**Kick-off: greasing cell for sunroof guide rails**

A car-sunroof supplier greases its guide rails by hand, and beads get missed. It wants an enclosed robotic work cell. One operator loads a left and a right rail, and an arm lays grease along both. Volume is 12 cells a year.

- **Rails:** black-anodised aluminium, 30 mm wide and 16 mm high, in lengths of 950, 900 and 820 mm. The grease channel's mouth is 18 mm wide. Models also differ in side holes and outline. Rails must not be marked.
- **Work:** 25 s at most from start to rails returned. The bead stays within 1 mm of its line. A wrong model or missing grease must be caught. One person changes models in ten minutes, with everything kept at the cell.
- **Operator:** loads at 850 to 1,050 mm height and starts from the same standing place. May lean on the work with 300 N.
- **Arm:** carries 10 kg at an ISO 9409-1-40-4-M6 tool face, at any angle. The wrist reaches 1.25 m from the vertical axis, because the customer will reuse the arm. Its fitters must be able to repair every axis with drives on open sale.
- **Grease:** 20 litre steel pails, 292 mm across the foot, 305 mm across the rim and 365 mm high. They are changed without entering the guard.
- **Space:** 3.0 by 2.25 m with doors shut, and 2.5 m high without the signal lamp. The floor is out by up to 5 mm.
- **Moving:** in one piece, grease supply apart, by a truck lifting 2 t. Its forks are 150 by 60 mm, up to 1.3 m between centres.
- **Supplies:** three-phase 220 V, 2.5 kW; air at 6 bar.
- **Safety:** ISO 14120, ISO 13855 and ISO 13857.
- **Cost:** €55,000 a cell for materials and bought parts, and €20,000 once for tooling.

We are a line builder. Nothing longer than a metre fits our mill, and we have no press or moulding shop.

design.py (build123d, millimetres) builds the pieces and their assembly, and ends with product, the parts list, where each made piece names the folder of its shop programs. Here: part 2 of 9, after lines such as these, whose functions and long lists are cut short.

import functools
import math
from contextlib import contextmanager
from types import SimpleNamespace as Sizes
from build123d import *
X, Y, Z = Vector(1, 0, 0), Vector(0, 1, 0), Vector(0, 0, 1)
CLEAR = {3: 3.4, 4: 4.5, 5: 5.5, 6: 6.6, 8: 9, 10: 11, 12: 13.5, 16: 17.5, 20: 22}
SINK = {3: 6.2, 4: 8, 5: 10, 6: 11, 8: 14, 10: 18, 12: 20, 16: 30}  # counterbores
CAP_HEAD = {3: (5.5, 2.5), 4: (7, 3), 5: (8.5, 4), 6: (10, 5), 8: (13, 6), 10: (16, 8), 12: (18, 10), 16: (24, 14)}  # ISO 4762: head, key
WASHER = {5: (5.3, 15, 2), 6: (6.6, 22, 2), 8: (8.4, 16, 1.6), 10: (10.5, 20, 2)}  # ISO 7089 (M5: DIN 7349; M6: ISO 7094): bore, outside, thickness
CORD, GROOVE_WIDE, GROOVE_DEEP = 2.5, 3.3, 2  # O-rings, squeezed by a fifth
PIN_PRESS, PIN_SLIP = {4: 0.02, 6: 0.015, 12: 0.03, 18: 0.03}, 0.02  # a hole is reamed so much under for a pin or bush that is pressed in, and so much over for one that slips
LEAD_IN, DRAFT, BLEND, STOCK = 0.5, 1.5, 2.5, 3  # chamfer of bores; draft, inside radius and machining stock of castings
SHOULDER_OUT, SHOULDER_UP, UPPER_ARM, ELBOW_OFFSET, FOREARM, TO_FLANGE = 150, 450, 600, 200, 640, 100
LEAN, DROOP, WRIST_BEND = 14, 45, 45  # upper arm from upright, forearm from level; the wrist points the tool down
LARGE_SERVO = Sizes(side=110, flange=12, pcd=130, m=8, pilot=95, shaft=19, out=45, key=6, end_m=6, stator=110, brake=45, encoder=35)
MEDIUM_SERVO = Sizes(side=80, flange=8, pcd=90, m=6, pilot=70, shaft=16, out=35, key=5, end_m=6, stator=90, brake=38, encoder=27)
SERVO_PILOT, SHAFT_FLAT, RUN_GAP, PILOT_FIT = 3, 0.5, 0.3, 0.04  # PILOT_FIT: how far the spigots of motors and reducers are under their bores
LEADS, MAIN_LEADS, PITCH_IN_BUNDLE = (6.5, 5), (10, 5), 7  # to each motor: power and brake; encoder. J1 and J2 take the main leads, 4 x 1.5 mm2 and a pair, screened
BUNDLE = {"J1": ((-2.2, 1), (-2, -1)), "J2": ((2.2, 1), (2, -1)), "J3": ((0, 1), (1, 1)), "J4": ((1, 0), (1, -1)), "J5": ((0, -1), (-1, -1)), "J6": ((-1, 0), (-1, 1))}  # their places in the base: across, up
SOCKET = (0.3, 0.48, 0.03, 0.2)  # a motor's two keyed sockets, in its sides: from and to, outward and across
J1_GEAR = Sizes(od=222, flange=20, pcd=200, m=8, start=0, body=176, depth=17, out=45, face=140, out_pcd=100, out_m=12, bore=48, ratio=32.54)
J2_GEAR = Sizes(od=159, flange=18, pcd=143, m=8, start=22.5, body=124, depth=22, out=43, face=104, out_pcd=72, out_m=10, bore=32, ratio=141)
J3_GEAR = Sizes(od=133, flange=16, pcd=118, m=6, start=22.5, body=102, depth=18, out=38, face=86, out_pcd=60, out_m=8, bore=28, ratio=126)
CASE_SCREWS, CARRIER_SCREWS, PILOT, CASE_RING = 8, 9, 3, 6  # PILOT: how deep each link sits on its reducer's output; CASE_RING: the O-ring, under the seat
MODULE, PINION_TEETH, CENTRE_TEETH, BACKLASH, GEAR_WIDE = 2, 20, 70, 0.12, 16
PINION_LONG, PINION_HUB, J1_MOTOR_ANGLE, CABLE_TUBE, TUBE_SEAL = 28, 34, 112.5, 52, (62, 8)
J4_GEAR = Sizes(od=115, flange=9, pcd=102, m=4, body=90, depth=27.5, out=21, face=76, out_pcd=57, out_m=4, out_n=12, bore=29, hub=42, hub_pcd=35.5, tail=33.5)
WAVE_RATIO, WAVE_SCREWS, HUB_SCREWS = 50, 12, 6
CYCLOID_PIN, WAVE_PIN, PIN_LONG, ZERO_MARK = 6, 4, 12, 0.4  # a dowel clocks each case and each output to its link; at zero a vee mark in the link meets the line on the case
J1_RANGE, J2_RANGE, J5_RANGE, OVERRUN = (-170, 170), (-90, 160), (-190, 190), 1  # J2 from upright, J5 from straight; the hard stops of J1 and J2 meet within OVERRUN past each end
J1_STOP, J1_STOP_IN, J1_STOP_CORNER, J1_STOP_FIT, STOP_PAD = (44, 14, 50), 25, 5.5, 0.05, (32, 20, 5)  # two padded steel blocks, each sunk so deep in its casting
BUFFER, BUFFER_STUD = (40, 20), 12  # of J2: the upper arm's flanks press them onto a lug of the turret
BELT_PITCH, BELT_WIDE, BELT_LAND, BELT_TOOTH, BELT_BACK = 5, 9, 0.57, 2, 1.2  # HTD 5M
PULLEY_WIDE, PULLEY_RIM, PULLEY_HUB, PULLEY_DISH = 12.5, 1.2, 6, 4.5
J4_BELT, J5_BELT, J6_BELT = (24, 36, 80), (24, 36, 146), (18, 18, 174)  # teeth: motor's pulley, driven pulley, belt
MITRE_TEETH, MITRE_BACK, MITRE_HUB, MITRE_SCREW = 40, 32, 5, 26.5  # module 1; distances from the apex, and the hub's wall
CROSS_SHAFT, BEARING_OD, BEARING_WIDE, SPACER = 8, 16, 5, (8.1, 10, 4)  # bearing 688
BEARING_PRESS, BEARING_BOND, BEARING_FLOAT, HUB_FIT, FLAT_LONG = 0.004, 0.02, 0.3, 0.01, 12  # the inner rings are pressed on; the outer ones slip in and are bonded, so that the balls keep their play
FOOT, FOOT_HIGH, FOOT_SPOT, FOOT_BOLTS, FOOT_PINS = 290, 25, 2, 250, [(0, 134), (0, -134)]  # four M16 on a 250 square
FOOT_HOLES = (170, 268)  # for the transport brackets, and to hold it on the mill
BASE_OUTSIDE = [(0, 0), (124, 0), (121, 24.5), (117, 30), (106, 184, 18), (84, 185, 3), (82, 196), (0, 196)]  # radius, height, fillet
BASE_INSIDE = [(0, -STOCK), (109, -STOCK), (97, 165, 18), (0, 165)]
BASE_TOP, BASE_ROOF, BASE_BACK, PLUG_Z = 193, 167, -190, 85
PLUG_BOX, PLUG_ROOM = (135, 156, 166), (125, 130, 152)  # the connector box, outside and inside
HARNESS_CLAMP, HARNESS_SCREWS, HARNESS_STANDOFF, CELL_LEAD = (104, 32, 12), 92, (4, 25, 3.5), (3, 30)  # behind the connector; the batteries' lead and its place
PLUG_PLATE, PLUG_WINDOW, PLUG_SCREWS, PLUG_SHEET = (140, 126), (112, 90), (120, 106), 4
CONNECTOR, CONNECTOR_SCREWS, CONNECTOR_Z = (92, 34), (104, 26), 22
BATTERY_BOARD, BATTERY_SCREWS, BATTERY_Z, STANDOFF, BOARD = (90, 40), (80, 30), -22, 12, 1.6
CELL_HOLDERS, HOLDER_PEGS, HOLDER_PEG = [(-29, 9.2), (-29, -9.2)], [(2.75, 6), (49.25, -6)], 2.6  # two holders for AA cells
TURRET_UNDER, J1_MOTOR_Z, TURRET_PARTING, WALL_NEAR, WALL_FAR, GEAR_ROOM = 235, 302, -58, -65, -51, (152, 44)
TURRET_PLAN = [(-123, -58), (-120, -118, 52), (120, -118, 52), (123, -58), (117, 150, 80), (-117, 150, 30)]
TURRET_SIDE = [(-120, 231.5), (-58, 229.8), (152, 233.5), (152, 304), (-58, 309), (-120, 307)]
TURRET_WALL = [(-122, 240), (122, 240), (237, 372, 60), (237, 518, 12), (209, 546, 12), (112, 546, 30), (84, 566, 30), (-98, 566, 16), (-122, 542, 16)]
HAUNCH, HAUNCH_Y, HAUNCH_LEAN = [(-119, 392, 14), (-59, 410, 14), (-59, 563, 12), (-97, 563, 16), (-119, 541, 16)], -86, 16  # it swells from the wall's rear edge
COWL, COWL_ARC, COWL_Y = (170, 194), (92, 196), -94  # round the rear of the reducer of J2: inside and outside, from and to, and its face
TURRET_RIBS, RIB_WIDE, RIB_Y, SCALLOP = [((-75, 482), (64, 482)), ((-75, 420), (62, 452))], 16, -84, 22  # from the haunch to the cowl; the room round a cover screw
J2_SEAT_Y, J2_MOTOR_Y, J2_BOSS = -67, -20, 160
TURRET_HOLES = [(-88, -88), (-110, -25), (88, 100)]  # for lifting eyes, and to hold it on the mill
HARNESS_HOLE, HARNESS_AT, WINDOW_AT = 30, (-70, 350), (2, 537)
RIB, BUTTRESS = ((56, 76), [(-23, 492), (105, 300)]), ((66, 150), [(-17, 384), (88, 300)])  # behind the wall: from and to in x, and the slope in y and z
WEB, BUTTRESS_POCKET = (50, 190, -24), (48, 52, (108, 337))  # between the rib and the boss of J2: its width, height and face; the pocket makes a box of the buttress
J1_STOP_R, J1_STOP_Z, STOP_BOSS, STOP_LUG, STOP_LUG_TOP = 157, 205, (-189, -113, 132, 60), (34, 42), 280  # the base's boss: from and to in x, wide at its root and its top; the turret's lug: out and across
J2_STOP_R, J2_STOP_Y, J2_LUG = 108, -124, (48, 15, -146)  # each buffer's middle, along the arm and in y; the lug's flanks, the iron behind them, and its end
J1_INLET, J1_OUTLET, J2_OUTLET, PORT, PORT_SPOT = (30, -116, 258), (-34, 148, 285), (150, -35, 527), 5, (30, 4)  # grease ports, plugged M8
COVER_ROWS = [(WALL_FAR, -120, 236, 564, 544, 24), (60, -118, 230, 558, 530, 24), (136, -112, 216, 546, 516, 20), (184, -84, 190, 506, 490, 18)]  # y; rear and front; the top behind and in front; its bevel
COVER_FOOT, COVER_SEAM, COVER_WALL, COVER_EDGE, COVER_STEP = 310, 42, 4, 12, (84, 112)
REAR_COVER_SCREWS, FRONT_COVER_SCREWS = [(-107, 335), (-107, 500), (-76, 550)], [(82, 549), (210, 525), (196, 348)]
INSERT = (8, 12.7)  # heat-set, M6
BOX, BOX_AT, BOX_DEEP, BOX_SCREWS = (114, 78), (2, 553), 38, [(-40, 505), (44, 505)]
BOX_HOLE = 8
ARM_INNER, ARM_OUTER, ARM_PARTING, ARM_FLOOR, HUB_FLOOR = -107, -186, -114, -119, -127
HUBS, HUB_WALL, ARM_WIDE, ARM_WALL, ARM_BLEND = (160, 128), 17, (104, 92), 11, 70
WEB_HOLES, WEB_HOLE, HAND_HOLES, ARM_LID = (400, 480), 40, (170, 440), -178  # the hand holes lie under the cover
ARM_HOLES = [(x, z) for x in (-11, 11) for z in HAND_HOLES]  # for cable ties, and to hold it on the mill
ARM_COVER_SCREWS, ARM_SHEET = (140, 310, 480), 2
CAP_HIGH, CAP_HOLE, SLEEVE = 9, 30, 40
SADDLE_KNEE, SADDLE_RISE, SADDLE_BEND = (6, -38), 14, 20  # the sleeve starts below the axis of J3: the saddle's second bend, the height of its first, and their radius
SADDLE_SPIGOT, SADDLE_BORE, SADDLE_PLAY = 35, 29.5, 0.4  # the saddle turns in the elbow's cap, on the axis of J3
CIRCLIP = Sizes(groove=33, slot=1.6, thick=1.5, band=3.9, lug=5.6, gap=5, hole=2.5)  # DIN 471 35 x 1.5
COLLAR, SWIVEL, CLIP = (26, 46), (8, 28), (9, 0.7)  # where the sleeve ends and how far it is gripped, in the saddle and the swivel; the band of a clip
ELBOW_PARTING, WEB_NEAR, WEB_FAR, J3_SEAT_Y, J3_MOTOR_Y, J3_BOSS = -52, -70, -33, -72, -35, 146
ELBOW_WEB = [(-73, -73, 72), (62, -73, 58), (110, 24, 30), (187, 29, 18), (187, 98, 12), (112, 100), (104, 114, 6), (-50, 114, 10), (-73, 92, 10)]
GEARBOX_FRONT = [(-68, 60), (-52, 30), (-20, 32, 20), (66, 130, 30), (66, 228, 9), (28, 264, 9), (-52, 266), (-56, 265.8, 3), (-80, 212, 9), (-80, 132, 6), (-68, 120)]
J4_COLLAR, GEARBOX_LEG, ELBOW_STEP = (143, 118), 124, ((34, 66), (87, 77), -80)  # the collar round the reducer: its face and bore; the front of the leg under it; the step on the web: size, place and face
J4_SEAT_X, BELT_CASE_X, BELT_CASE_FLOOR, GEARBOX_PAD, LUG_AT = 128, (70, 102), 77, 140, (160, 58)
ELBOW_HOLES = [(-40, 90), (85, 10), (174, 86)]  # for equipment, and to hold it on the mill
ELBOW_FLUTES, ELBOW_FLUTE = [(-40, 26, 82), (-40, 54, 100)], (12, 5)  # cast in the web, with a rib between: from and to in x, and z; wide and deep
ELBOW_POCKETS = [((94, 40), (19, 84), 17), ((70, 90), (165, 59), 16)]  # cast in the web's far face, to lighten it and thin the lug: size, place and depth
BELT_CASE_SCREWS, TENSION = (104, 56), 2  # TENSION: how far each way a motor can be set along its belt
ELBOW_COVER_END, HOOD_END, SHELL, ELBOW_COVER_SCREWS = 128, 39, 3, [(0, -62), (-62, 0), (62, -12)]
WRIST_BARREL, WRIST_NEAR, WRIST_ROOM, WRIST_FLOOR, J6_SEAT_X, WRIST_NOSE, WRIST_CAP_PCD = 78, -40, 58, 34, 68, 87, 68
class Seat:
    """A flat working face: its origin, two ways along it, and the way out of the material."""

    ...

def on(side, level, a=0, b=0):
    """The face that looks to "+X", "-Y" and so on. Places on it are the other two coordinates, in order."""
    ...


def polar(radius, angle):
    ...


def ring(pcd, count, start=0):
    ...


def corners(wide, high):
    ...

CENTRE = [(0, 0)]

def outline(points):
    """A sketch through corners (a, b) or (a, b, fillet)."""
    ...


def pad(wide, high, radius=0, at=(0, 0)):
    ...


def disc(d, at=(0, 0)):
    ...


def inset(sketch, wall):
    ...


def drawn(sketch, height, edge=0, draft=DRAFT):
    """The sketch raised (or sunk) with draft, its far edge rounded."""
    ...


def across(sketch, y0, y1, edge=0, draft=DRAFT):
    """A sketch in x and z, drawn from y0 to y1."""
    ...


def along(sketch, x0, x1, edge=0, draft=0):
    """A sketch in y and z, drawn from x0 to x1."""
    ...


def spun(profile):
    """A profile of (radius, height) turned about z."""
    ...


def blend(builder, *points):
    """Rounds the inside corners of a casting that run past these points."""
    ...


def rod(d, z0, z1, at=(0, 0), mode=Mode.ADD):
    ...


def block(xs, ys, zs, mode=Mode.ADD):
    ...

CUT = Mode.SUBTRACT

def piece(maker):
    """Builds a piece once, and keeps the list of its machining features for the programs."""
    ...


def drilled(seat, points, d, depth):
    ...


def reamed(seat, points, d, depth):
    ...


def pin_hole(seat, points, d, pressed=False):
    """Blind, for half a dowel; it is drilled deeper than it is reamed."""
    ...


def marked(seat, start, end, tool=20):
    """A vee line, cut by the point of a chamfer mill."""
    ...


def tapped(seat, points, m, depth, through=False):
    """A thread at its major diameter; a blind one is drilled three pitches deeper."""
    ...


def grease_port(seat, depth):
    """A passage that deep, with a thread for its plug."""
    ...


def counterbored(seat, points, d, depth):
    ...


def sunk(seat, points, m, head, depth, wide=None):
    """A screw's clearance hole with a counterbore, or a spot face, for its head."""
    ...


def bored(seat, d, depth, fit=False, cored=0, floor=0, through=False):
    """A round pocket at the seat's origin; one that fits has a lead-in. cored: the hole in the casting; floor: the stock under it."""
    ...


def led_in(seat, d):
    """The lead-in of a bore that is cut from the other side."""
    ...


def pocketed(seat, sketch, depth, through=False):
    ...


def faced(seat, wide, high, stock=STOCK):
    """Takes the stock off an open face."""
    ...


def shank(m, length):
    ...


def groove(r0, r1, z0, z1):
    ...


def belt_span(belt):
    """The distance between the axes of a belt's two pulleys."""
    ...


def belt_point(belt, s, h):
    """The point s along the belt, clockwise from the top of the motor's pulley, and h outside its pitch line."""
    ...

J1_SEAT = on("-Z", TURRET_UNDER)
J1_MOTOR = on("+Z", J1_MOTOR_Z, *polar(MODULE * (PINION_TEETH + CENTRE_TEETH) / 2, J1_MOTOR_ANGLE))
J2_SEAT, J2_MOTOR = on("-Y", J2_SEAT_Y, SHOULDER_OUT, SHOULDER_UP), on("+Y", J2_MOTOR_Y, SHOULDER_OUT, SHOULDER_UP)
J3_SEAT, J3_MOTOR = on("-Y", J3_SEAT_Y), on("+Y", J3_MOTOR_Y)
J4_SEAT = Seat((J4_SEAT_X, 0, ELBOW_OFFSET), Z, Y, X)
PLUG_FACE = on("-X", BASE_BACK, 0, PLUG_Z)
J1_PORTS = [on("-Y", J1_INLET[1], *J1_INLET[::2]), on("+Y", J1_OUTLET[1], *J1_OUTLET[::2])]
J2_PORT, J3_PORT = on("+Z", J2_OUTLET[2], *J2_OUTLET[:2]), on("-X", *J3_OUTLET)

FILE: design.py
def buffer_seat(end, side):
    """On the drafted flank of the turret's lug that faces the upper arm at that end of J2."""
    up, out = polar(1, end + side * OVERRUN)
    arm, onward, (square, lean) = Vector(out, 0, up), Vector(up, 0, -out) * side, polar(1, DRAFT)
    middle = Vector(SHOULDER_OUT, J2_STOP_Y, SHOULDER_UP) + arm * J2_STOP_R + onward * (arm_half(J2_STOP_R) + BUFFER[1])
    return Seat(middle, arm, Y * square - onward * lean, -onward * square - Y * lean)


def arm_half(z):
    """Half the upper arm's width, that far from J2."""
    return (ARM_WIDE[0] + (ARM_WIDE[1] - ARM_WIDE[0]) * z / UPPER_ARM) / 2


J1_STOPS = [on("+Z", J1_STOP_Z, -J1_STOP_R), J1_SEAT.offset(0, J1_STOP_R)]
J2_STOPS = [buffer_seat(end, side) for end, side in zip(J2_RANGE, (-1, 1))]
ARM_COVER_POINTS = [(s * (arm_half(z) - 6), z) for z in ARM_COVER_SCREWS for s in (1, -1)]


def motor_ring(servo):
    return ring(servo.pcd, 4, 45)


def case_ring(gear):
    return ring(gear.pcd, CASE_SCREWS, gear.start)


def carrier_ring(gear):
    return ring(gear.out_pcd, CARRIER_SCREWS)


def wave_ring(gear):
    return ring(gear.pcd, WAVE_SCREWS, 180 / WAVE_SCREWS)


def output_ring(gear):
    return ring(gear.out_pcd, gear.out_n, 180 / gear.out_n)


def case_pin(gear, hand=1):
    """Between two screws. A seat that is seen from behind has it on the other hand."""
    return [polar(gear.pcd / 2, hand * 157.5 if gear is J1_GEAR else 180)]


def output_pin(gear):
    return [(-gear.out_pcd / 2, 0)]


def leads_of(axis):
    return MAIN_LEADS if axis in ("J1", "J2") else LEADS


def case_seal(gear):
    return gear.body - 2 * GROOVE_DEEP + CORD


def face_seal(gear):
    """Between a carrier's bore and its screws."""
    return (gear.bore + gear.out_pcd - gear.out_m) / 2


def cap_ring(hub):
    return ring(hub - HUB_WALL - 1, 4, 0)[::2]


# ======== Arm: bought motors, reducers, belts and bearings
def servo_section(servo):
    with BuildSketch() as section:
        RegularPolygon(servo.side / 2, 8, major_radius=False, rotation=22.5)
        with Locations(motor_ring(servo)):
            Circle(CAP_HEAD[servo.m][0] / 2 + 1.5, mode=CUT)
    return section.sketch


def servo_socket(servo, start, side):
    foot = -servo.stator - servo.brake
    block((start * servo.side, SOCKET[1] * servo.side), [side * s * servo.side for s in SOCKET[2:]], (foot, foot - 0.6 * servo.encoder))


@piece
def make_servo_stator(servo):
    with BuildPart() as stator:
        extrude(pad(servo.side, servo.side, servo.side / 10), amount=-servo.flange)
        extrude(servo_section(servo), amount=-servo.stator)
        rod(servo.pilot - PILOT_FIT, 0, SERVO_PILOT)
        drilled(on("+Z", 0), motor_ring(servo), CLEAR[servo.m], servo.flange)
        rod(servo.shaft + RUN_GAP, SERVO_PILOT, -servo.stator, mode=CUT)
        rod(servo.side / 2 + 1, -servo.flange - 4, 8 - servo.stator, mode=CUT)  # air gap
    return stator.part


@piece
def make_servo_rotor(servo):
    with BuildPart() as rotor:
        rod(servo.shaft, servo.out, -servo.stator - servo.brake - servo.encoder / 2)
        rod(servo.side / 2, -servo.flange - 4 - RUN_GAP, 8 + RUN_GAP - servo.stator)  # magnets
        rod(0.6 * servo.side, -servo.stator - 8, -servo.stator - 12)  # brake disc
        if servo.key:
            block((0, servo.shaft / 2 + 0.4 * servo.key), (-servo.key / 2, servo.key / 2), (servo.out - 22, servo.out - 2))
            tapped(on("+Z", servo.out), CENTRE, servo.end_m, 16)
        else:
            block((servo.shaft / 2 - SHAFT_FLAT, servo.shaft), (-servo.shaft, servo.shaft), (SERVO_PILOT + 2, servo.out), CUT)
    return rotor.part


@piece
def make_servo_brake(servo):
    with BuildPart() as brake:
        extrude(Plane.XY.offset(-servo.stator) * servo_section(servo), amount=-servo.brake)
        rod(servo.shaft + RUN_GAP, -servo.stator, -servo.stator - servo.brake, mode=CUT)
        servo_socket(servo, SOCKET[0] + 0.005, 1)  # power and brake
        rod(0.6 * servo.side + 2, RUN_GAP - servo.stator - 8, -servo.stator - 12 - RUN_GAP, mode=CUT)
    return brake.part


@piece
def make_servo_encoder(servo):
    foot = -servo.stator - servo.brake
    with BuildPart() as cap:
        rod(2 * SOCKET[0] * servo.side, foot, foot - servo.encoder)
        fillet(cap.edges().sort_by(Axis.Z)[0], servo.side / 12)
        servo_socket(servo, SOCKET[0] - 0.1, -1)
        rod(servo.shaft + RUN_GAP, foot, foot - servo.encoder / 2 - 1, mode=CUT)
    return cap.part


def waist(gear, gap):
    """The line between a reducer's case and its output: they interlock at the main bearings."""
    r, low, high = (gear.face - PILOT_FIT) / 2 + gap, 8 - gear.depth, gear.out - 16
    return [(r, -gear.depth), (r, low - gap), (r - 6, low + 6 - gap), (r - 6, high - 6 + gap), (r, high + gap)]


def reducer_case(gear, points, pin):
    top, r, inside, seal = gear.out - PILOT - 2, (gear.body - PILOT_FIT) / 2, (gear.face - PILOT_FIT) / 2 + RUN_GAP, (gear.face - PILOT_FIT) / 2 + 4
    add(spun([*waist(gear, RUN_GAP), (inside, top - 5), (seal, top - 5), (seal, top), (r, top), (r, gear.flange), (gear.od / 2, gear.flange),
              (gear.od / 2, 0), (r, 0), (r, 1 - gear.depth), (r - 1, -gear.depth)]))
    drilled(on("+Z", gear.flange), points, CLEAR[gear.m], gear.flange)
    reamed(on("+Z", gear.flange), case_pin(gear), pin + PIN_SLIP, gear.flange)
    marked(on("-X", -r), (0, gear.flange), (0, top))


def reducer_output(gear, points, bore, thread, pin):
    r = (gear.face - PILOT_FIT) / 2
    add(spun([(bore / 2, -gear.depth), *waist(gear, 0), (r, gear.out - LEAD_IN), (r - LEAD_IN, gear.out), (bore / 2, gear.out)]))
    tapped(on("+Z", gear.out), points, gear.out_m, thread * gear.out_m)
    pin_hole(on("+Z", gear.out), output_pin(gear), pin, pressed=True)


@piece
def make_cycloid_case(gear):
    with BuildPart() as case:
        reducer_case(gear, case_ring(gear), CYCLOID_PIN)
        groove(gear.body / 2 - GROOVE_DEEP, gear.body / 2, -CASE_RING - GROOVE_WIDE / 2, -CASE_RING + GROOVE_WIDE / 2)
    return case.part


@piece
def make_cycloid_carrier(gear):
    with BuildPart() as carrier:
        reducer_output(gear, carrier_ring(gear), gear.bore, 2, CYCLOID_PIN)
        if gear is J1_GEAR:  # the tube that keeps the harness out of the grease
            rod(CABLE_TUBE, -gear.depth, TURRET_UNDER - J1_MOTOR_Z)
            rod(CABLE_TUBE + 6, -gear.depth - GEAR_WIDE - 4 - RUN_GAP, -gear.depth - GEAR_WIDE - 7)  # keeps the centre gear
            rod(gear.bore, -gear.depth, TURRET_UNDER - J1_MOTOR_Z, mode=CUT)
        else:
            groove((face_seal(gear) - GROOVE_WIDE) / 2, (face_seal(gear) + GROOVE_WIDE) / 2, gear.out - GROOVE_DEEP, gear.out)
    return carrier.part


@piece
def make_tube_seal():
    """Its lip faces the grease, at z = 0."""
    r, outside, wide = CABLE_TUBE / 2, TUBE_SEAL[0] / 2, TUBE_SEAL[1]
    with BuildPart() as seal:
        add(spun([(outside, 0), (outside, wide), (r + 1, wide), (r, 2), (r + 1.8, 1), (r + 2, wide - 1.5), (outside - 1.5, wide - 1.5), (outside - 1.5, 0)]))
    return seal.part


@piece
def make_lip_seal(gear):
    top, r = gear.out - PILOT - 2, (gear.face - PILOT_FIT) / 2
    with BuildPart() as seal:
        add(spun([(r + 4, top), (r + 4, top - 5), (r + 3, top - 5), (r + 3, top - 1.2), (r + 1.2, top - 1.2), (r + 1, top - 4), (r + 0.05, top - 4), (r + 0.4, top)]))
    return seal.part


def keyway_top(servo):
    return servo.shaft / 2 + 0.4 * servo.key + 0.4


def keyed_bore(servo, z0, z1):
    rod(servo.shaft, z0, z1, mode=CUT)
    block((0, keyway_top(servo)), (-servo.key / 2, servo.key / 2), (z0, z1), CUT)


@piece
def make_input_gear(servo):
    """Drawn from the motor's flange, along its shaft."""
    with BuildPart() as gear:
        rod(servo.shaft + 11, servo.out - 26, servo.out + 6)
        rod(servo.shaft - 2, servo.out + 6, servo.out + 20)
        keyed_bore(servo, servo.out - 26, servo.out)
        drilled(on("+Z", servo.out + 20), CENTRE, CLEAR[servo.end_m], 20)
    return gear.part


def involute(teeth):
    """A spur wheel's outline at 20 degrees, with a tooth on +x."""
    pitch = MODULE * teeth / 2
    base, root, tip = pitch * math.cos(math.radians(20)), pitch - 1.25 * MODULE, pitch + MODULE

    def unwound(r):
        a = math.acos(min(base / r, 1))
        return math.degrees(math.tan(a) - a)

    radii = [max(base, root) + (tip - max(base, root)) * k / 4 for k in range(5)]
    flank = [(r, 90 / teeth - math.degrees(BACKLASH / 2 / pitch) + unwound(pitch) - unwound(r)) for r in radii]
    flank = [(root, flank[0][1] + 1)] * (base > root) + flank
    return outline([polar(r, 360 * k / teeth + side * half) for k in range(teeth) for side in (-1, 1) for r, half in flank[::-side]])


@piece
def make_centre_gear():
    with BuildPart() as gear:
        extrude(involute(CENTRE_TEETH), amount=GEAR_WIDE - 2)
        rod(CABLE_TUBE + 20, 0, TURRET_UNDER + J1_GEAR.depth + RUN_GAP - (J1_MOTOR_Z - LARGE_SERVO.out + 1))
        rod(CABLE_TUBE + RUN_GAP, -GEAR_WIDE, GEAR_WIDE, mode=CUT)
    return gear.part


@piece
def make_pinion():
    with BuildPart() as pinion:
        extrude(involute(PINION_TEETH), amount=GEAR_WIDE)
        rod(PINION_HUB, GEAR_WIDE, PINION_LONG)
        keyed_bore(LARGE_SERVO, 0, PINION_LONG)
        tapped(on("+Y", PINION_HUB / 2), [(0, (GEAR_WIDE + PINION_LONG) / 2)], 5, (PINION_HUB - LARGE_SERVO.shaft) / 2 + 1, through=True)
    return pinion.part


@piece
def make_wave_housing(gear):
    with BuildPart() as housing:
        reducer_case(gear, wave_ring(gear), WAVE_PIN)
    return housing.part


@piece
def make_wave_output(gear):
    with BuildPart() as output:
        reducer_output(gear, output_ring(gear), gear.bore + 5 + 2 * RUN_GAP, 1.5, WAVE_PIN)
        rod(gear.face - 18, -14, 0, mode=CUT)  # the wave generator's room
    return output.part


@piece
def make_wave_input(gear):
    with BuildPart() as shaft:
        rod(gear.hub, -gear.tail, -gear.depth - RUN_GAP)
        rod(gear.bore + 5, -gear.tail, gear.out - 1)
        rod(gear.face - 18 - 2 * RUN_GAP, RUN_GAP - 14, -RUN_GAP)  # wave generator
        if gear.hub_pcd:
            tapped(on("-Z", -gear.tail), ring(gear.hub_pcd, HUB_SCREWS), 3, 4.5, through=True)
        else:  # a shoulder behind the mitre gear, and a flat for its set screw
            rod(gear.hub + 5, MITRE_BACK - J6_SEAT_X, -gear.depth - RUN_GAP)
            block((gear.hub / 2 - SHAFT_FLAT, gear.hub), (-gear.hub, gear.hub), (-gear.tail, FLAT_LONG - gear.tail), CUT)
        rod(gear.bore, -gear.tail, gear.out, mode=CUT)
    return shaft.part


def toothed_rim(teeth):
    """A pulley's teeth between its two flanges, about z = 0, with a groove on +x."""
    tip = teeth * BELT_PITCH / math.tau - BELT_LAND - 0.02
    root, step = tip - BELT_TOOTH - 0.2, 360 / teeth
    groove = [(tip, -0.33), (root, -0.2), (root, 0.2), (tip, 0.33)]
    extrude(outline([polar(r, (k + part) * step) for k in range(teeth) for r, part in groove]), amount=PULLEY_WIDE / 2 - PULLEY_RIM, both=True)
    for side in (1, -1):
        rod(2 * tip + 5, side * PULLEY_WIDE / 2, side * (PULLEY_WIDE / 2 - PULLEY_RIM))


def pulley_hub(bore):
    return max(bore + 11, 20)


@piece
def make_pulley(teeth, bore, side):
    with BuildPart() as pulley:
        toothed_rim(teeth)
        rod(pulley_hub(bore), side * PULLEY_WIDE / 2, side * (PULLEY_WIDE / 2 + PULLEY_HUB))
        rod(bore, -2 * PULLEY_WIDE, 2 * PULLEY_WIDE, mode=CUT)
        tapped(on("+X", pulley_hub(bore) / 2), [(0, side * (PULLEY_WIDE + PULLEY_HUB) / 2)], 4, (pulley_hub(bore) - bore) / 2 + 1, through=True)
    return pulley.part


@piece
def make_hollow_pulley(gear, side):
    with BuildPart() as pulley:
        toothed_rim(J4_BELT[1])
        rod(gear.bore, -PULLEY_WIDE, PULLEY_WIDE, mode=CUT)
        rod(gear.hub + 1, side * PULLEY_WIDE / 2, side * (PULLEY_WIDE / 2 - PULLEY_DISH), mode=CUT)
        drilled(on("+Z", PULLEY_WIDE / 2), ring(gear.hub_pcd, HUB_SCREWS), CLEAR[3], PULLEY_WIDE)
    return pulley.part


@piece
def make_belt(belt):
    r1, r2, span = belt[0] * BELT_PITCH / math.tau + BELT_BACK, belt[1] * BELT_PITCH / math.tau + BELT_BACK, belt_span(belt)
    tooth = [(-1.5, -BELT_LAND + 0.04), (-0.8, -BELT_LAND - BELT_TOOTH), (0.8, -BELT_LAND - BELT_TOOTH), (1.5, -BELT_LAND + 0.04)]
    a = math.degrees(math.asin((r1 - r2) / span))
    (x1, y1), (x2, y2) = polar(r1, 90 - a), polar(r2, 90 - a)
    with BuildPart() as loop:
        with BuildSketch():
            with BuildLine():
                Line((x1, y1), (span + x2, y2))
                ThreePointArc((span + x2, y2), (span + r2, 0), (span + x2, -y2))
                Line((span + x2, -y2), (x1, -y1))
                ThreePointArc((x1, -y1), (-r1, 0), (x1, y1))
            make_face()
            add(outline([belt_point(belt, (k + 0.5) * BELT_PITCH + s, h) for k in range(belt[2]) for s, h in tooth]), mode=CUT)
        extrude(amount=BELT_WIDE / 2, both=True)
    return loop.part


@piece
def make_mitre_gear(bore):
    """Its apex is the origin, and a tooth points to +x."""
    flank = [(42.5, 2.7), (45, 2), (47, 0.8)]  # cone angle, half the tooth's angle
    star = [(math.tan(math.radians(cone)), 360 * k / MITRE_TEETH + side * half) for k in range(MITRE_TEETH) for side in (-1, 1) for cone, half in flank[::-side]]
    with BuildPart() as gear:
        loft([Plane.XY.offset(z) * outline([polar(r * z, a) for r, a in star]) for z in (14, 23)], ruled=True)
        add(spun([(0, 17), (14.5, 17), (16.5, 15), (21, 19), (18, 22), (0, 22)]), mode=Mode.INTERSECT)
        rod(bore + 2 * MITRE_HUB, 21.5, MITRE_BACK)
        rod(bore, 0, MITRE_BACK, mode=CUT)
        tapped(on("+X", bore / 2 + MITRE_HUB), [(0, MITRE_SCREW)], 4, MITRE_HUB + 1, through=True)
    return gear.part


@piece
def make_bearing_ring(bore, outside):
    with BuildPart() as race:
        rod(outside, 0, BEARING_WIDE)
        rod(bore, 0, BEARING_WIDE, mode=CUT)
    return race.part


# ======== Arm: base and turret
def base_hollow():
    return spun(BASE_INSIDE) + Pos(BASE_BACK + 13 + PLUG_ROOM[0] / 2, 0, -STOCK) * drawn(pad(*PLUG_ROOM[:2], 10), PLUG_ROOM[2], 8)


def stop_boss():
    """It spans the connector box from wall to wall."""
    (x0, x1, root, top), foot = STOP_BOSS, PLUG_BOX[2] - STOCK - 9
    with BuildPart() as boss:
        add(Pos((x0 + x1) / 2, 0, foot) * drawn(pad(x1 - x0, root, 10), J1_STOP_Z + STOCK - foot))
        side = [(root / 2 + 2, foot), (root / 2 + 2, foot + 10), (top / 2, J1_STOP_Z + STOCK)]
        add(along(outline(side + [(-y, z) for y, z in side[::-1]]), x0 - 1, x1 + 1), mode=Mode.INTERSECT)
    return boss.part


def stop_pocket(seat):
    """Its walls take the blow; the screw only keeps the block in."""
    pocketed(seat, pad(*J1_STOP[:2], J1_STOP_CORNER), J1_STOP_IN)
    tapped(seat.offset(-J1_STOP_IN), CENTRE, 6, 13)


@piece
def make_j1_stop_block():
    long, wide, high = J1_STOP
    with BuildPart() as stop:
        extrude(pad(long - J1_STOP_FIT, wide - J1_STOP_FIT, J1_STOP_CORNER), amount=high)
        sunk(on("+Z", high), CENTRE, 6, 6.5, high)
    return stop.part


@piece
def make_j1_stop_pad():
    with BuildPart() as cushion:
        plate(STOP_PAD, 2)
    return cushion.part


@piece
def make_j2_buffer():
    """Urethane on a steel plate with a stud, drawn as one"""
    d, high = BUFFER
    with BuildPart() as buffer:
        add(spun([*shank(8, BUFFER_STUD), (d / 2, 0), (d / 2, high, 2), (0, high)]))
    return buffer.part


@functools.cache
def cast_base():
    with BuildPart() as base:
        add(Pos(0, 0, -STOCK) * drawn(pad(FOOT, FOOT, 22), FOOT_HIGH + STOCK, 4))
        add(spun(BASE_OUTSIDE))
        add(Pos(BASE_BACK - 6 + PLUG_BOX[0] / 2, 0, -STOCK) * drawn(pad(*PLUG_BOX[:2], 10), PLUG_BOX[2], 8))
        add(stop_boss())
        add(base_hollow(), mode=CUT)
    return base.part


@piece
def make_arm_base():
    with BuildPart() as base:
        add(cast_base())
        faced(on("-Z", 0, -25), FOOT + 66, FOOT + 10)
        sunk(on("-Z", BASE_ROOF - 2), carrier_ring(J1_GEAR), J1_GEAR.out_m, 2, BASE_TOP - BASE_ROOF + 2)
        bored(on("+Z", J1_STOP_Z + 2 * STOCK), 40, J1_STOP_Z + STOCK - BASE_TOP)  # the stub of the sprue
        bored(on("+Z", BASE_TOP + STOCK), 170, STOCK)
        bored(on("+Z", BASE_TOP), J1_GEAR.face, PILOT, fit=True)
        pin_hole(on("+Z", BASE_TOP - PILOT), output_pin(J1_GEAR), CYCLOID_PIN)
        marked(on("+Z", BASE_TOP), (2 - J1_GEAR.face / 2, 0), (-86, 0))
        pocketed(on("+Z", J1_STOP_Z + STOCK, sum(STOP_BOSS[:2]) / 2), pad(90, 80, 11), STOCK)
        stop_pocket(J1_STOPS[0])
        bored(on("+Z", BASE_TOP - PILOT), J1_GEAR.bore + 2, BASE_TOP - BASE_ROOF, through=True)
        drilled(on("-Z", 0), corners(FOOT_BOLTS, FOOT_BOLTS), CLEAR[16], FOOT_HIGH)
        drilled(on("-Z", 0), corners(*FOOT_HOLES), CLEAR[8], FOOT_HIGH)
        counterbored(on("+Z", FOOT_HIGH), corners(FOOT_BOLTS, FOOT_BOLTS), SINK[16], FOOT_SPOT)
        reamed(on("-Z", 0), FOOT_PINS, 12 + PIN_SLIP, FOOT_HIGH + 2)
        faced(PLUG_FACE, 166, 180, 6)
        pocketed(PLUG_FACE, pad(*PLUG_WINDOW, 12), 18, through=True)
        tapped(PLUG_FACE, corners(*PLUG_SCREWS), 5, 8)
    return base.part


@piece
def make_harness_clamp():
    """Grips the leads behind the connector, and comes out with its plate. Its frame and its rubber insert are drawn as one"""
    thick = HARNESS_CLAMP[2]
    with BuildPart() as clamp:
        plate(HARNESS_CLAMP, 6)
        for axis, places in BUNDLE.items():
            for d, (sideways, up) in zip(leads_of(axis), places):
                rod(d - 0.5, 0, thick, (sideways * PITCH_IN_BUNDLE, up * PITCH_IN_BUNDLE), CUT)
        rod(CELL_LEAD[0], 0, thick, (CELL_LEAD[1], 0), CUT)
        drilled(on("+Z", thick), pair(HARNESS_SCREWS), CLEAR[4], thick)
    return clamp.part


@piece
def make_harness_bush():
    """Keeps the leads off the edge of the bore under J1; they slide and twist in it."""
    r = J1_GEAR.bore / 2 + 1
    with BuildPart() as bush:
        add(spun([(r - 2, 3, 2.5), (r + 3, 3), (r + 3, 0), (r + 0.6, 0), (r + 0.6, -14), (r - 1, -16), (r - 2, -16)]))
    return bush.part


@piece
def make_connector_plate():
    with BuildPart() as plate:
        with BuildSketch():
            RectangleRounded(*PLUG_PLATE, 6)
            with Locations(corners(*PLUG_SCREWS)):
                Circle(CLEAR[5] / 2, mode=CUT)
            with Locations((0, CONNECTOR_Z)):
                RectangleRounded(CONNECTOR[0] - 12, CONNECTOR[1] - 6, 3, mode=CUT)
        extrude(amount=PLUG_SHEET)
        tapped(on("+Z", PLUG_SHEET, 0, CONNECTOR_Z), corners(*CONNECTOR_SCREWS), 4, PLUG_SHEET, through=True)
        tapped(on("+Z", PLUG_SHEET, 0, CONNECTOR_Z), pair(HARNESS_SCREWS), 4, PLUG_SHEET, through=True)
        drilled(on("+Z", PLUG_SHEET, 0, BATTERY_Z), corners(*BATTERY_SCREWS), CLEAR[3], PLUG_SHEET)
    return plate.part


@piece
def make_heavy_connector():
    with BuildPart() as plug:
        extrude(pad(CONNECTOR_SCREWS[0] + 12, CONNECTOR[1] + 8, 4), amount=3)
        add(drawn(pad(*CONNECTOR, 5), 26, draft=0))
        add(Pos(0, 0, 26) * drawn(pad(*CONNECTOR, 5), 44, 6, 4))  # hood
        rod(26, 70, 84)  # gland
        block((-38, 38), (-12, 12), (-8, 0))  # insert
        for side in (1, -1):  # locking levers
            block((side * 20, side * 42), (-CONNECTOR[1] / 2 - 3, CONNECTOR[1] / 2 + 3), (14, 36))
        drilled(on("+Z", 3), corners(*CONNECTOR_SCREWS), CLEAR[4], 3)
    return plug.part


def circuit_board(size, screws, pegs=()):
    with BuildPart() as board:
        with BuildSketch():
            Rectangle(*size)
            with Locations(corners(*screws)):
                Circle(1.6, mode=CUT)
            for peg in pegs:
                with Locations(peg):
                    Circle(HOLDER_PEG / 2, mode=CUT)
        extrude(amount=BOARD)
    return board.part


@piece
def make_battery_board():
    return circuit_board(BATTERY_BOARD, BATTERY_SCREWS, [(x + a, y + b) for x, y in CELL_HOLDERS for a, b in HOLDER_PEGS])


def turret_rib(xs, slope):
    """It runs from the back of the wall down to the table."""
    (_, top), (reach, foot) = slope
    with BuildPart() as rib:
        add(across(pad(xs[1] - xs[0], top - foot + 20, 0, (sum(xs) / 2, (top + foot) / 2 + 4)), TURRET_PARTING, reach, draft=1.1))
        add(along(outline([(TURRET_PARTING, foot - 20), (TURRET_PARTING, top + 2), (*slope[0], 6), slope[1], (reach - 2, foot - 16)]), *xs), mode=Mode.INTERSECT)
    return rib.part


def buffer_lug():
    """It stands on the wall over the rib and the buttress, in the arc that the upper arm never sweeps."""
    (wide, behind, end), root = J2_LUG, (TURRET_PARTING - J2_STOP_Y) / math.cos(math.radians(DRAFT))
    rear, front = ([seat.at(a, root, h) for a, h in ((-wide / 2, 0), (wide / 2, 0), (wide / 2, -behind))] for seat in J2_STOPS)
    return across(outline([(p.X, p.Z, 4) for p in rear + front[::-1]]), TURRET_PARTING, end)


def turret_mouldings():
    """The haunch, the cowl and the ribs between them, on the wall's near face."""
    centre, root = (SHOULDER_OUT, SHOULDER_UP), WALL_NEAR + 1
    with BuildSketch() as cowl:
        with BuildLine():
            arc = CenterArc(centre, sum(COWL) / 4, COWL_ARC[0], COWL_ARC[1] - COWL_ARC[0])
        SlotArc(arc, (COWL[1] - COWL[0]) / 2)
    with BuildPart() as mouldings:
        add(across(outline(HAUNCH), root, HAUNCH_Y, 4, HAUNCH_LEAN))
        add(across(cowl.sketch, root, COWL_Y, 2, 3))
        for start, end in TURRET_RIBS:
            with BuildSketch(mode=Mode.PRIVATE) as rib:
                SlotCenterPoint(center=(Vector(start) + Vector(end)) / 2, point=end, height=RIB_WIDE)
            add(across(rib.sketch, root, RIB_Y, 2, 8))
        (side_x, side_z), (top_x, top_z) = REAR_COVER_SCREWS[1:]
        for scallop in (pad(3 * SCALLOP, SCALLOP, 9, (side_x - SCALLOP, side_z)), pad(3 * SCALLOP, 3 * SCALLOP, 9, (top_x + SCALLOP, top_z + SCALLOP))):  # open toward the haunch's edge
            add(across(scallop, HAUNCH_Y - 1, WALL_NEAR + 2, draft=4), mode=CUT)
        add(across(disc(COWL[0] - 3, centre), COWL_Y - 1, WALL_NEAR + 2), mode=CUT)
    return mouldings.part


@functools.cache
def cast_turret():
    """Solid over the gear room, which a core forms."""
    with BuildPart() as turret:
        extrude(Plane.XY.offset(TURRET_UNDER - 10) * outline(TURRET_PLAN), amount=100)
        add(along(outline(TURRET_SIDE), -150, 150), mode=Mode.INTERSECT)
        for face in (WALL_NEAR, WALL_FAR):
            add(across(outline(TURRET_WALL), TURRET_PARTING, face, 3))
        for face in (J2_SEAT_Y - STOCK, J2_MOTOR_Y + STOCK):
            add(across(disc(J2_BOSS, (SHOULDER_OUT, SHOULDER_UP)), TURRET_PARTING, face, 2))
        blend(turret, *[(SHOULDER_OUT - J2_BOSS / 2, face, SHOULDER_UP) for face in (WALL_NEAR, WALL_FAR)])
        tip = J1_STOP_R + STOP_LUG[0]
        lug = outline([(100, TURRET_UNDER - 5.5), (tip, TURRET_UNDER - 5.5, 4), (tip, STOP_LUG_TOP, 4), (100, STOP_LUG_TOP)])  # it carries the stop block of J1
        for face in (WALL_NEAR + 1, STOP_LUG[1]):
            add(across(lug, TURRET_PARTING, face, draft=1.1))
        add([turret_rib(*RIB), turret_rib(*BUTTRESS)])
        add(across(pad(*WEB[:2], 4, (RIB[0][0] + 4 + WEB[0] / 2, J1_MOTOR_Z - 2 + WEB[1] / 2)), TURRET_PARTING, WEB[2]))
        add(across(pad(*BUTTRESS_POCKET[:2], 10, BUTTRESS_POCKET[2]), BUTTRESS[1][1][0], WALL_FAR + 10, 4), mode=CUT)
        add([buffer_lug(), turret_mouldings()])
        for reach in (30, -30):
            for d, at in ((HARNESS_HOLE, HARNESS_AT), (36, WINDOW_AT)):
                add(across(disc(d + 2, at), TURRET_PARTING + reach, TURRET_PARTING, draft=2), mode=CUT)
        for reach in (44, -44):
            add(across(disc(LARGE_SERVO.pilot - 6, (SHOULDER_OUT, SHOULDER_UP)), TURRET_PARTING + reach, TURRET_PARTING, draft=2), mode=CUT)
    return turret.part

@piece
def make_turret():
    room = J1_SEAT.offset(-J1_GEAR.depth - 1)
    with BuildPart() as turret:
        add(cast_turret())
        faced(J1_SEAT.offset(0, 35, 16), 326, 280, 6)
        bored(J1_SEAT, J1_GEAR.body, J1_GEAR.depth + 1, fit=True, cored=GEAR_ROOM[0] - 8)
        bored(room, GEAR_ROOM[0], GEAR_ROOM[1] - J1_GEAR.depth - 1, cored=GEAR_ROOM[0] - 8, floor=STOCK + 7)
        bored(J1_SEAT.offset(-GEAR_ROOM[1]), TUBE_SEAL[0], TUBE_SEAL[1] + LEAD_IN, fit=True)
        bored(J1_SEAT.offset(-GEAR_ROOM[1] - TUBE_SEAL[1] - LEAD_IN), CABLE_TUBE + 3, 32 - TUBE_SEAL[1], through=True)
        tapped(J1_SEAT, case_ring(J1_GEAR), J1_GEAR.m, 18)
        pin_hole(J1_SEAT, case_pin(J1_GEAR, -1), CYCLOID_PIN, pressed=True)
        stop_pocket(J1_STOPS[1])
        drilled(J1_SEAT, TURRET_HOLES, CLEAR[8], 75)
        pocketed(J1_MOTOR.offset(7), pad(LARGE_SERVO.side + 10, LARGE_SERVO.side + 10, 14), 7)
        bored(J1_MOTOR, LARGE_SERVO.pilot, SERVO_PILOT + 1, fit=True)
        bored(J1_MOTOR.offset(-SERVO_PILOT - 1), MODULE * (PINION_TEETH + 2) + 6, LARGE_SERVO.out - SERVO_PILOT + 1)
        tapped(J1_MOTOR, motor_ring(LARGE_SERVO), LARGE_SERVO.m, 15.5)
        for port, spot_face, depth in zip((*J1_PORTS, J2_PORT), (PORT_SPOT[0], PORT_SPOT[0], 24), (52, 44, 33)):
            bored(port.offset(PORT_SPOT[1]), spot_face, PORT_SPOT[1])
            grease_port(port, depth)
        bored(J2_SEAT.offset(STOCK), J2_BOSS + 4, STOCK, cored=LARGE_SERVO.pilot - 12)
        bored(J2_SEAT, J2_GEAR.body, J2_GEAR.depth + 1, fit=True, cored=LARGE_SERVO.pilot - 12)
        bored(J2_SEAT.offset(-J2_GEAR.depth - 1), LARGE_SERVO.pilot, J2_MOTOR_Y - J2_SEAT_Y - J2_GEAR.depth, fit=True, cored=LARGE_SERVO.pilot - 12, through=True)
        tapped(J2_SEAT, case_ring(J2_GEAR), J2_GEAR.m, 14)
        pin_hole(J2_SEAT, case_pin(J2_GEAR), CYCLOID_PIN, pressed=True)
        for stop in J2_STOPS:
            tapped(stop, CENTRE, 8, BUFFER_STUD + 2)
        drilled(on("-Y", WALL_NEAR), REAR_COVER_SCREWS + FRONT_COVER_SCREWS, CLEAR[6], WALL_FAR - WALL_NEAR)
        tapped(on("-Y", WALL_NEAR), BOX_SCREWS, 5, WALL_FAR - WALL_NEAR, through=True)
        pocketed(J2_MOTOR.offset(STOCK), pad(LARGE_SERVO.side + 6, LARGE_SERVO.side + 6, 14), STOCK)
        led_in(J2_MOTOR, LARGE_SERVO.pilot)
        tapped(J2_MOTOR, motor_ring(LARGE_SERVO), LARGE_SERVO.m, 15.5)
    return turret.part


def cover_skin(wall=0):
    """Bevelled, with a step down over the motor of J2; it draws in toward its far end."""
    sections = []
    for y, rear, front, high, low, bevel in COVER_ROWS:
        x0, x1, z0, z1, edge = rear + wall, front - wall, high - wall, low - wall, COVER_EDGE - wall
        side = [(x0, 250), (120 - wall, 250), (x1, 378, 50), (x1, z1 - bevel, edge), (x1 - bevel, z1, edge), (COVER_STEP[1] - wall / 3, z1, 20), (COVER_STEP[0] - wall / 3, z0, 20), (x0 + bevel, z0, edge), (x0, z0 - bevel, edge)]
        sections.append(Plane.XZ.offset(wall * (y == COVER_ROWS[-1][0]) - y) * outline(side))
    with BuildPart() as skin:
        loft(sections, ruled=True)
    return skin.part


def turret_cover(xs, screws):
    with BuildPart() as cover:
        add(cover_skin())
        add(cover_skin(COVER_WALL), mode=CUT)
        add([across(disc(22, at), WALL_FAR, WALL_FAR + 24, draft=0) & cover_skin(1) for at in screws])
        block(xs, (WALL_FAR, COVER_ROWS[-1][0]), (COVER_FOOT, 2 * SHOULDER_UP), Mode.INTERSECT)
        drilled(on("-Y", WALL_FAR), screws, INSERT[0], INSERT[1] + 2)
    return cover.part


@piece
def make_rear_turret_cover():
    return turret_cover((-FOOT, COVER_SEAM - 0.5), REAR_COVER_SCREWS)


@piece
def make_front_turret_cover():
    return turret_cover((COVER_SEAM + 0.5, FOOT), FRONT_COVER_SCREWS)


@piece
def make_threaded_insert():
    with BuildPart() as insert:
        rod(INSERT[0], -INSERT[1], 0)
        tapped(on("+Z", 0), CENTRE, 6, INSERT[1], through=True)
    return insert.part


@piece
def make_cable_box():
    with BuildPart() as box:
        add(across(pad(*BOX, 10, BOX_AT), WALL_NEAR, WALL_NEAR - BOX_DEEP, 6, 2))
        add(across(pad(BOX[0], 30, 6, (BOX_AT[0], BOX_SCREWS[0][1] + 7)), WALL_NEAR, WALL_NEAR - 6, draft=0))  # ledge
        add(across(pad(BOX[0] - 2 * SHELL, BOX[1] - 2 * SHELL, 7, BOX_AT), WALL_NEAR, WALL_NEAR - BOX_DEEP + SHELL, 3, 2), mode=CUT)
        drilled(on("+Z", BOX_AT[1] + BOX[1] / 2), [(BOX_AT[0], WALL_NEAR - 15)], BOX_HOLE, 2 * SHELL)  # for a tool's air line
        drilled(on("-Y", WALL_NEAR - 6), BOX_SCREWS, CLEAR[5], 6)
    return box.part


# ======== Arm: upper arm
def arm_outline(hub_wall=0, wall=0):
    with BuildSketch() as side:
        add(outline([(s * (w / 2 - wall), z) for s, w, z in ((1, ARM_WIDE[0], 0), (1, ARM_WIDE[1], UPPER_ARM), (-1, ARM_WIDE[1], UPPER_ARM), (-1, ARM_WIDE[0], 0))]))
        for hub, z in zip(HUBS, (0, UPPER_ARM)):
            with Locations((0, z)):
                Circle(hub / 2 - hub_wall)
        fillet(side.vertices().filter_by_position(Axis.Y, 10, UPPER_ARM - 10), ARM_BLEND + wall)
    return side.sketch


def arm_hollow():
    """The box between the hubs, the well of each hub, and the holes that carry the core."""
    with BuildPart() as hollow:
        for face in (ARM_LID, ARM_FLOOR):
            add(across(arm_outline(HUB_WALL - 2, ARM_WALL - 1), (ARM_LID + ARM_FLOOR) / 2, face, 5))
        for d, z in [(hub - 2 * HUB_WALL, z) for hub, z in zip(HUBS, (0, UPPER_ARM))] + [(WEB_HOLE, z) for z in HAND_HOLES]:
            add(across(disc(d, (0, z)), ARM_LID + 10, ARM_OUTER - STOCK, draft=0))
        for z in WEB_HOLES:
            add(across(disc(WEB_HOLE, (0, z)), ARM_FLOOR - 2, ARM_INNER - 3, draft=0))
    return hollow.part


@functools.cache
def cast_upper_arm():
    """A closed box, so that it is stiff in torsion."""
    with BuildPart() as arm:
        add(across(arm_outline(), ARM_PARTING, ARM_OUTER - STOCK))
        add(across(arm_outline(), ARM_PARTING, ARM_INNER - 3, 3))
        add(arm_hollow(), mode=CUT)
        for hub, z in zip(HUBS, (0, UPPER_ARM)):
            add(across(disc(hub - 14, (0, z)), ARM_PARTING, ARM_INNER + STOCK, 2))
            add(across(disc(hub - 2 * HUB_WALL + 6, (0, z)), ARM_PARTING, HUB_FLOOR - 2, 2))
        blend(arm, (0, ARM_INNER - 3, HUBS[0] / 2 - 7), (0, ARM_INNER - 3, UPPER_ARM - HUBS[1] / 2 + 7))
    return arm.part


@piece
def make_upper_arm():
    with BuildPart() as arm:
        add(cast_upper_arm())
        drilled(on("+Y", ARM_INNER - 3), ARM_HOLES, CLEAR[8], ARM_INNER - 3 - ARM_FLOOR + 1)
        faced(on("-Y", ARM_OUTER, 0, UPPER_ARM / 2 - 8), HUBS[0] + 6, UPPER_ARM + HUBS[0])
        tapped(on("-Y", ARM_OUTER), ARM_COVER_POINTS, 4, 10)
        for gear, hub, z in zip((J2_GEAR, J3_GEAR), HUBS, (0, UPPER_ARM)):
            tapped(on("-Y", ARM_OUTER, 0, z), cap_ring(hub), 5, 14)
            counterbored(on("-Y", HUB_FLOOR - 2, 0, z), carrier_ring(gear) + CENTRE, WASHER[gear.out_m][1] + 1, 2)
            faced(on("+Y", ARM_INNER, 0, z), hub, hub)
            bored(on("+Y", ARM_INNER, 0, z), gear.face, PILOT, fit=True)
            drilled(on("+Y", ARM_INNER - PILOT, 0, z), carrier_ring(gear), CLEAR[gear.out_m], ARM_INNER - PILOT - HUB_FLOOR + 2)
            tapped(on("+Y", ARM_INNER - PILOT, 0, z), CENTRE, 8, ARM_INNER - PILOT - HUB_FLOOR + 2, through=True)  # grease inlet
            pin_hole(on("+Y", ARM_INNER - PILOT, 0, z), output_pin(gear), CYCLOID_PIN)
            marked(on("+Y", ARM_INNER, 0, z), (2 - gear.face / 2, 0), (-hub / 2, 0))
    return arm.part


@piece
def make_upper_arm_cover():
    with BuildPart() as cover:
        with BuildSketch():
            add(inset(arm_outline(), 1.5))
            for hub, z in zip(HUBS, (0, UPPER_ARM)):
                with Locations((0, z)):
                    Circle(hub / 2, mode=CUT)
            with Locations((0, UPPER_ARM / 2 + 8)):
                Rectangle(ARM_WIDE[0] + 4, UPPER_ARM - 112, mode=Mode.INTERSECT)
            with Locations(ARM_COVER_POINTS):
                Circle(CLEAR[4] / 2, mode=CUT)
        extrude(amount=ARM_SHEET)
    return cover.part


def cap_profile(hub, hole):
    r = hub / 2 - 2
    return [(hole / 2, 0), (r, 0), (r, CAP_HIGH - 2), (r - 2, CAP_HIGH), (hole / 2, CAP_HIGH)]


SHOULDER_CAP, ELBOW_CAP = cap_profile(HUBS[0], CAP_HOLE), cap_profile(HUBS[1], SADDLE_SPIGOT + SADDLE_PLAY)


@piece
def make_shoulder_cap():
    with BuildPart() as cap:
        add(spun(SHOULDER_CAP))
        drilled(on("+Z", CAP_HIGH), cap_ring(HUBS[0]), CLEAR[5], CAP_HIGH)
        tapped(on("+Z", CAP_HIGH), ring(SLEEVE + 16, 2, 90), 4, CAP_HIGH, through=True)
    return cap.part


@piece
def make_elbow_cap():
    with BuildPart() as cap:
        add(spun(ELBOW_CAP))
        drilled(on("+Z", CAP_HIGH), cap_ring(HUBS[1]), CLEAR[5], CAP_HIGH)
    return cap.part


SLEEVE_UP = SLEEVE / 2 + 8  # its middle, over the elbow's cap
SADDLE_TURN = math.degrees(math.atan2(LUG_AT[1], LUG_AT[0]) - math.asin(SADDLE_KNEE[1] / math.hypot(*LUG_AT))) - (DROOP - LEAN)  # its collar points at the elbow's lug


@piece
def make_sleeve_saddle():
    """A swan neck over the cap's hole, and a slit collar that a clip closes on the sleeve, which leaves along +x. Its spigot turns in the cap."""
    middle, r, neck = (SADDLE_KNEE[1], SLEEVE_UP), SADDLE_SPIGOT / 2, -CAP_HIGH - SADDLE_PLAY
    with BuildLine() as way:
        FilletPolyline((0, 0, -4), (0, 0, SADDLE_RISE), (*SADDLE_KNEE, SLEEVE_UP), (COLLAR[0] + 1, *middle), radius=SADDLE_BEND)
    with BuildPart() as saddle:
        sweep(Plane.XY.offset(-4) * disc(SADDLE_SPIGOT + 1), way.line)
        add(spun([(0, neck - 6), (r - 1, neck - 6), (r, neck - 5), (r, 0), (0, 0)]))
        groove(CIRCLIP.groove / 2, r, neck - CIRCLIP.slot, neck)
        rod(SLEEVE + 10, 0, 3)  # it bears on the cap
        add(along(disc(SLEEVE + 6, middle), COLLAR[1], COLLAR[0] - 9, 2))
        extrude(disc(4 * SLEEVE) - disc(SADDLE_SPIGOT), amount=-5, mode=CUT)
        sweep(Plane.XY.offset(-4) * disc(SADDLE_BORE), way.line, mode=CUT)
        rod(SADDLE_BORE, neck - 6, -4, mode=CUT)
        add(along(disc(SLEEVE, middle), *COLLAR), mode=CUT)
        block((COLLAR[0] + 4, COLLAR[1]), (middle[0] - SLEEVE, middle[0] + SLEEVE * 0.6), (SLEEVE_UP - 1.5, SLEEVE_UP + 1.5), CUT)
    return saddle.part


@piece
def make_sleeve_swivel():
    """On the axis of J2. Its cup grips the sleeve and turns in its flange, but is drawn as one with it"""
    with BuildPart() as swivel:
        extrude(pad(SLEEVE, SLEEVE + 28, 8), amount=4)
        rod(SLEEVE + 7, 0, SWIVEL[1])
        groove(SLEEVE / 2 + 2.5, SLEEVE / 2 + 4, SWIVEL[0], SWIVEL[0] + 1)
        rod(SLEEVE, *SWIVEL, mode=CUT)
        rod(CAP_HOLE, 0, SWIVEL[0], mode=CUT)
        drilled(on("+Z", 4), ring(SLEEVE + 16, 2, 90), CLEAR[4], 4)
    return swivel.part


@piece
def make_hose_clip():
    r, (wide, thick) = SLEEVE / 2 + 3, CLIP
    with BuildPart() as clip:
        rod(2 * (r + thick), 0, wide)
        add(along(pad(8, wide, 3, (r + 4, wide / 2)), -9, 9))  # worm and its housing
        rod(2 * r, 0, wide, mode=CUT)
    return clip.part


@piece
def make_sleeve_grommet():
    """Holds the sleeve's other end in a cast hole."""
    r, cup = HARNESS_HOLE / 2, SLEEVE / 2
    with BuildPart() as grommet:
        add(spun([(r - 2, -12), (r, -12), (r + 0.8, -10), (r + 0.8, 0), (cup + 3, 0), (cup + 3, 16), (cup, 16), (cup, 3), (r - 2, 3)]))
    return grommet.part


# ======== Arm: elbow
@functools.cache
def cast_elbow():
    low, front = BELT_CASE_X[1] + 2, J4_COLLAR[0] + STOCK + 2
    side = outline([(low, 20), (GEARBOX_LEG, 20), (GEARBOX_LEG, 108, 6), (front, 132), (front, 280), (low - 7, 280), (low - 7, GEARBOX_PAD + 4, 3), (low, GEARBOX_PAD, 3)])
    with BuildPart() as elbow:
        for reach in (-30, 122):
            add(across(side, ELBOW_PARTING, ELBOW_PARTING + reach, draft=1.1))
        add(along(outline(GEARBOX_FRONT), 80, 150), mode=Mode.INTERSECT)
        for face in (WEB_NEAR, WEB_FAR):
            add(across(outline(ELBOW_WEB), ELBOW_PARTING, face, 3))
        add(across(disc(J3_BOSS - 8), ELBOW_PARTING, J3_SEAT_Y - STOCK, 2))
        blend(elbow, (0, WEB_NEAR, J3_BOSS / 2 - 4))
        add(across(pad(*ELBOW_STEP[0], 6, ELBOW_STEP[1]), ELBOW_PARTING, ELBOW_STEP[2], 3))
        for x0, x1, z in ELBOW_FLUTES:
            add(across(pad(x1 - x0, ELBOW_FLUTE[0], 5, ((x0 + x1) / 2, z)), WEB_NEAR, WEB_NEAR + ELBOW_FLUTE[1], BLEND, 5), mode=CUT)
        for size, at, deep in ELBOW_POCKETS:
            add(across(pad(*size, 8, at), WEB_FAR, WEB_FAR - deep, 3, 3), mode=CUT)
        for reach in (26, -26):
            for d, at in ((MEDIUM_SERVO.pilot - 6, (0, 0)), (HARNESS_HOLE + 2, LUG_AT)):
                add(across(disc(d, at), ELBOW_PARTING + reach, ELBOW_PARTING, draft=2), mode=CUT)
    return elbow.part


@piece
def make_elbow_casing():
    rear, gate = Seat((BELT_CASE_X[1], 0, ELBOW_OFFSET), Y, Z, -X), J3_SEAT_Y - ELBOW_STEP[2] + STOCK  # the stub of the gate stands on the seat of J3
    with BuildPart() as elbow:
        add(cast_elbow())
        bored(J3_SEAT.offset(gate), J3_BOSS - 4, gate, cored=MEDIUM_SERVO.pilot - 10)
        bored(J3_SEAT, J3_GEAR.body, J3_GEAR.depth + 1, fit=True, cored=MEDIUM_SERVO.pilot - 10)
        bored(J3_SEAT.offset(-J3_GEAR.depth - 1), MEDIUM_SERVO.pilot, J3_MOTOR_Y - J3_SEAT_Y - J3_GEAR.depth, fit=True, cored=MEDIUM_SERVO.pilot - 10, through=True)
        tapped(J3_SEAT, case_ring(J3_GEAR), J3_GEAR.m, 12)
        pin_hole(J3_SEAT, case_pin(J3_GEAR), CYCLOID_PIN, pressed=True)
        counterbored(J3_PORT.offset(2), CENTRE, SINK[8], 2)
        grease_port(J3_PORT, 42)
        drilled(on("-Y", WEB_NEAR), ELBOW_HOLES, CLEAR[6], WEB_FAR - WEB_NEAR)
        pocketed(on("+Y", WEB_FAR), pad(MEDIUM_SERVO.side + 8, MEDIUM_SERVO.side + 8, 12), WEB_FAR - J3_MOTOR_Y)
        led_in(J3_MOTOR, MEDIUM_SERVO.pilot)
        tapped(J3_MOTOR, motor_ring(MEDIUM_SERVO), MEDIUM_SERVO.m, 12)
        tapped(on("+Y", WEB_FAR), ELBOW_COVER_SCREWS, 4, 8)
        collar = J4_SEAT.offset(J4_COLLAR[0] - J4_SEAT_X)
        pocketed(collar.offset(5, 0, -7), pad(156, 170, 12), 5)
        bored(collar, J4_COLLAR[1], J4_COLLAR[0] - J4_SEAT_X)
        bored(J4_SEAT, J4_GEAR.body, J4_SEAT_X - BELT_CASE_X[1] + 5, fit=True, through=True)
        tapped(J4_SEAT, wave_ring(J4_GEAR), J4_GEAR.m, 8)
        pin_hole(J4_SEAT, case_pin(J4_GEAR), WAVE_PIN, pressed=True)
        pocketed(rear.offset(5, -7, 6), pad(170, 140, 12), 5)
        tapped(rear, corners(*BELT_CASE_SCREWS), 5, 13)
    return elbow.part
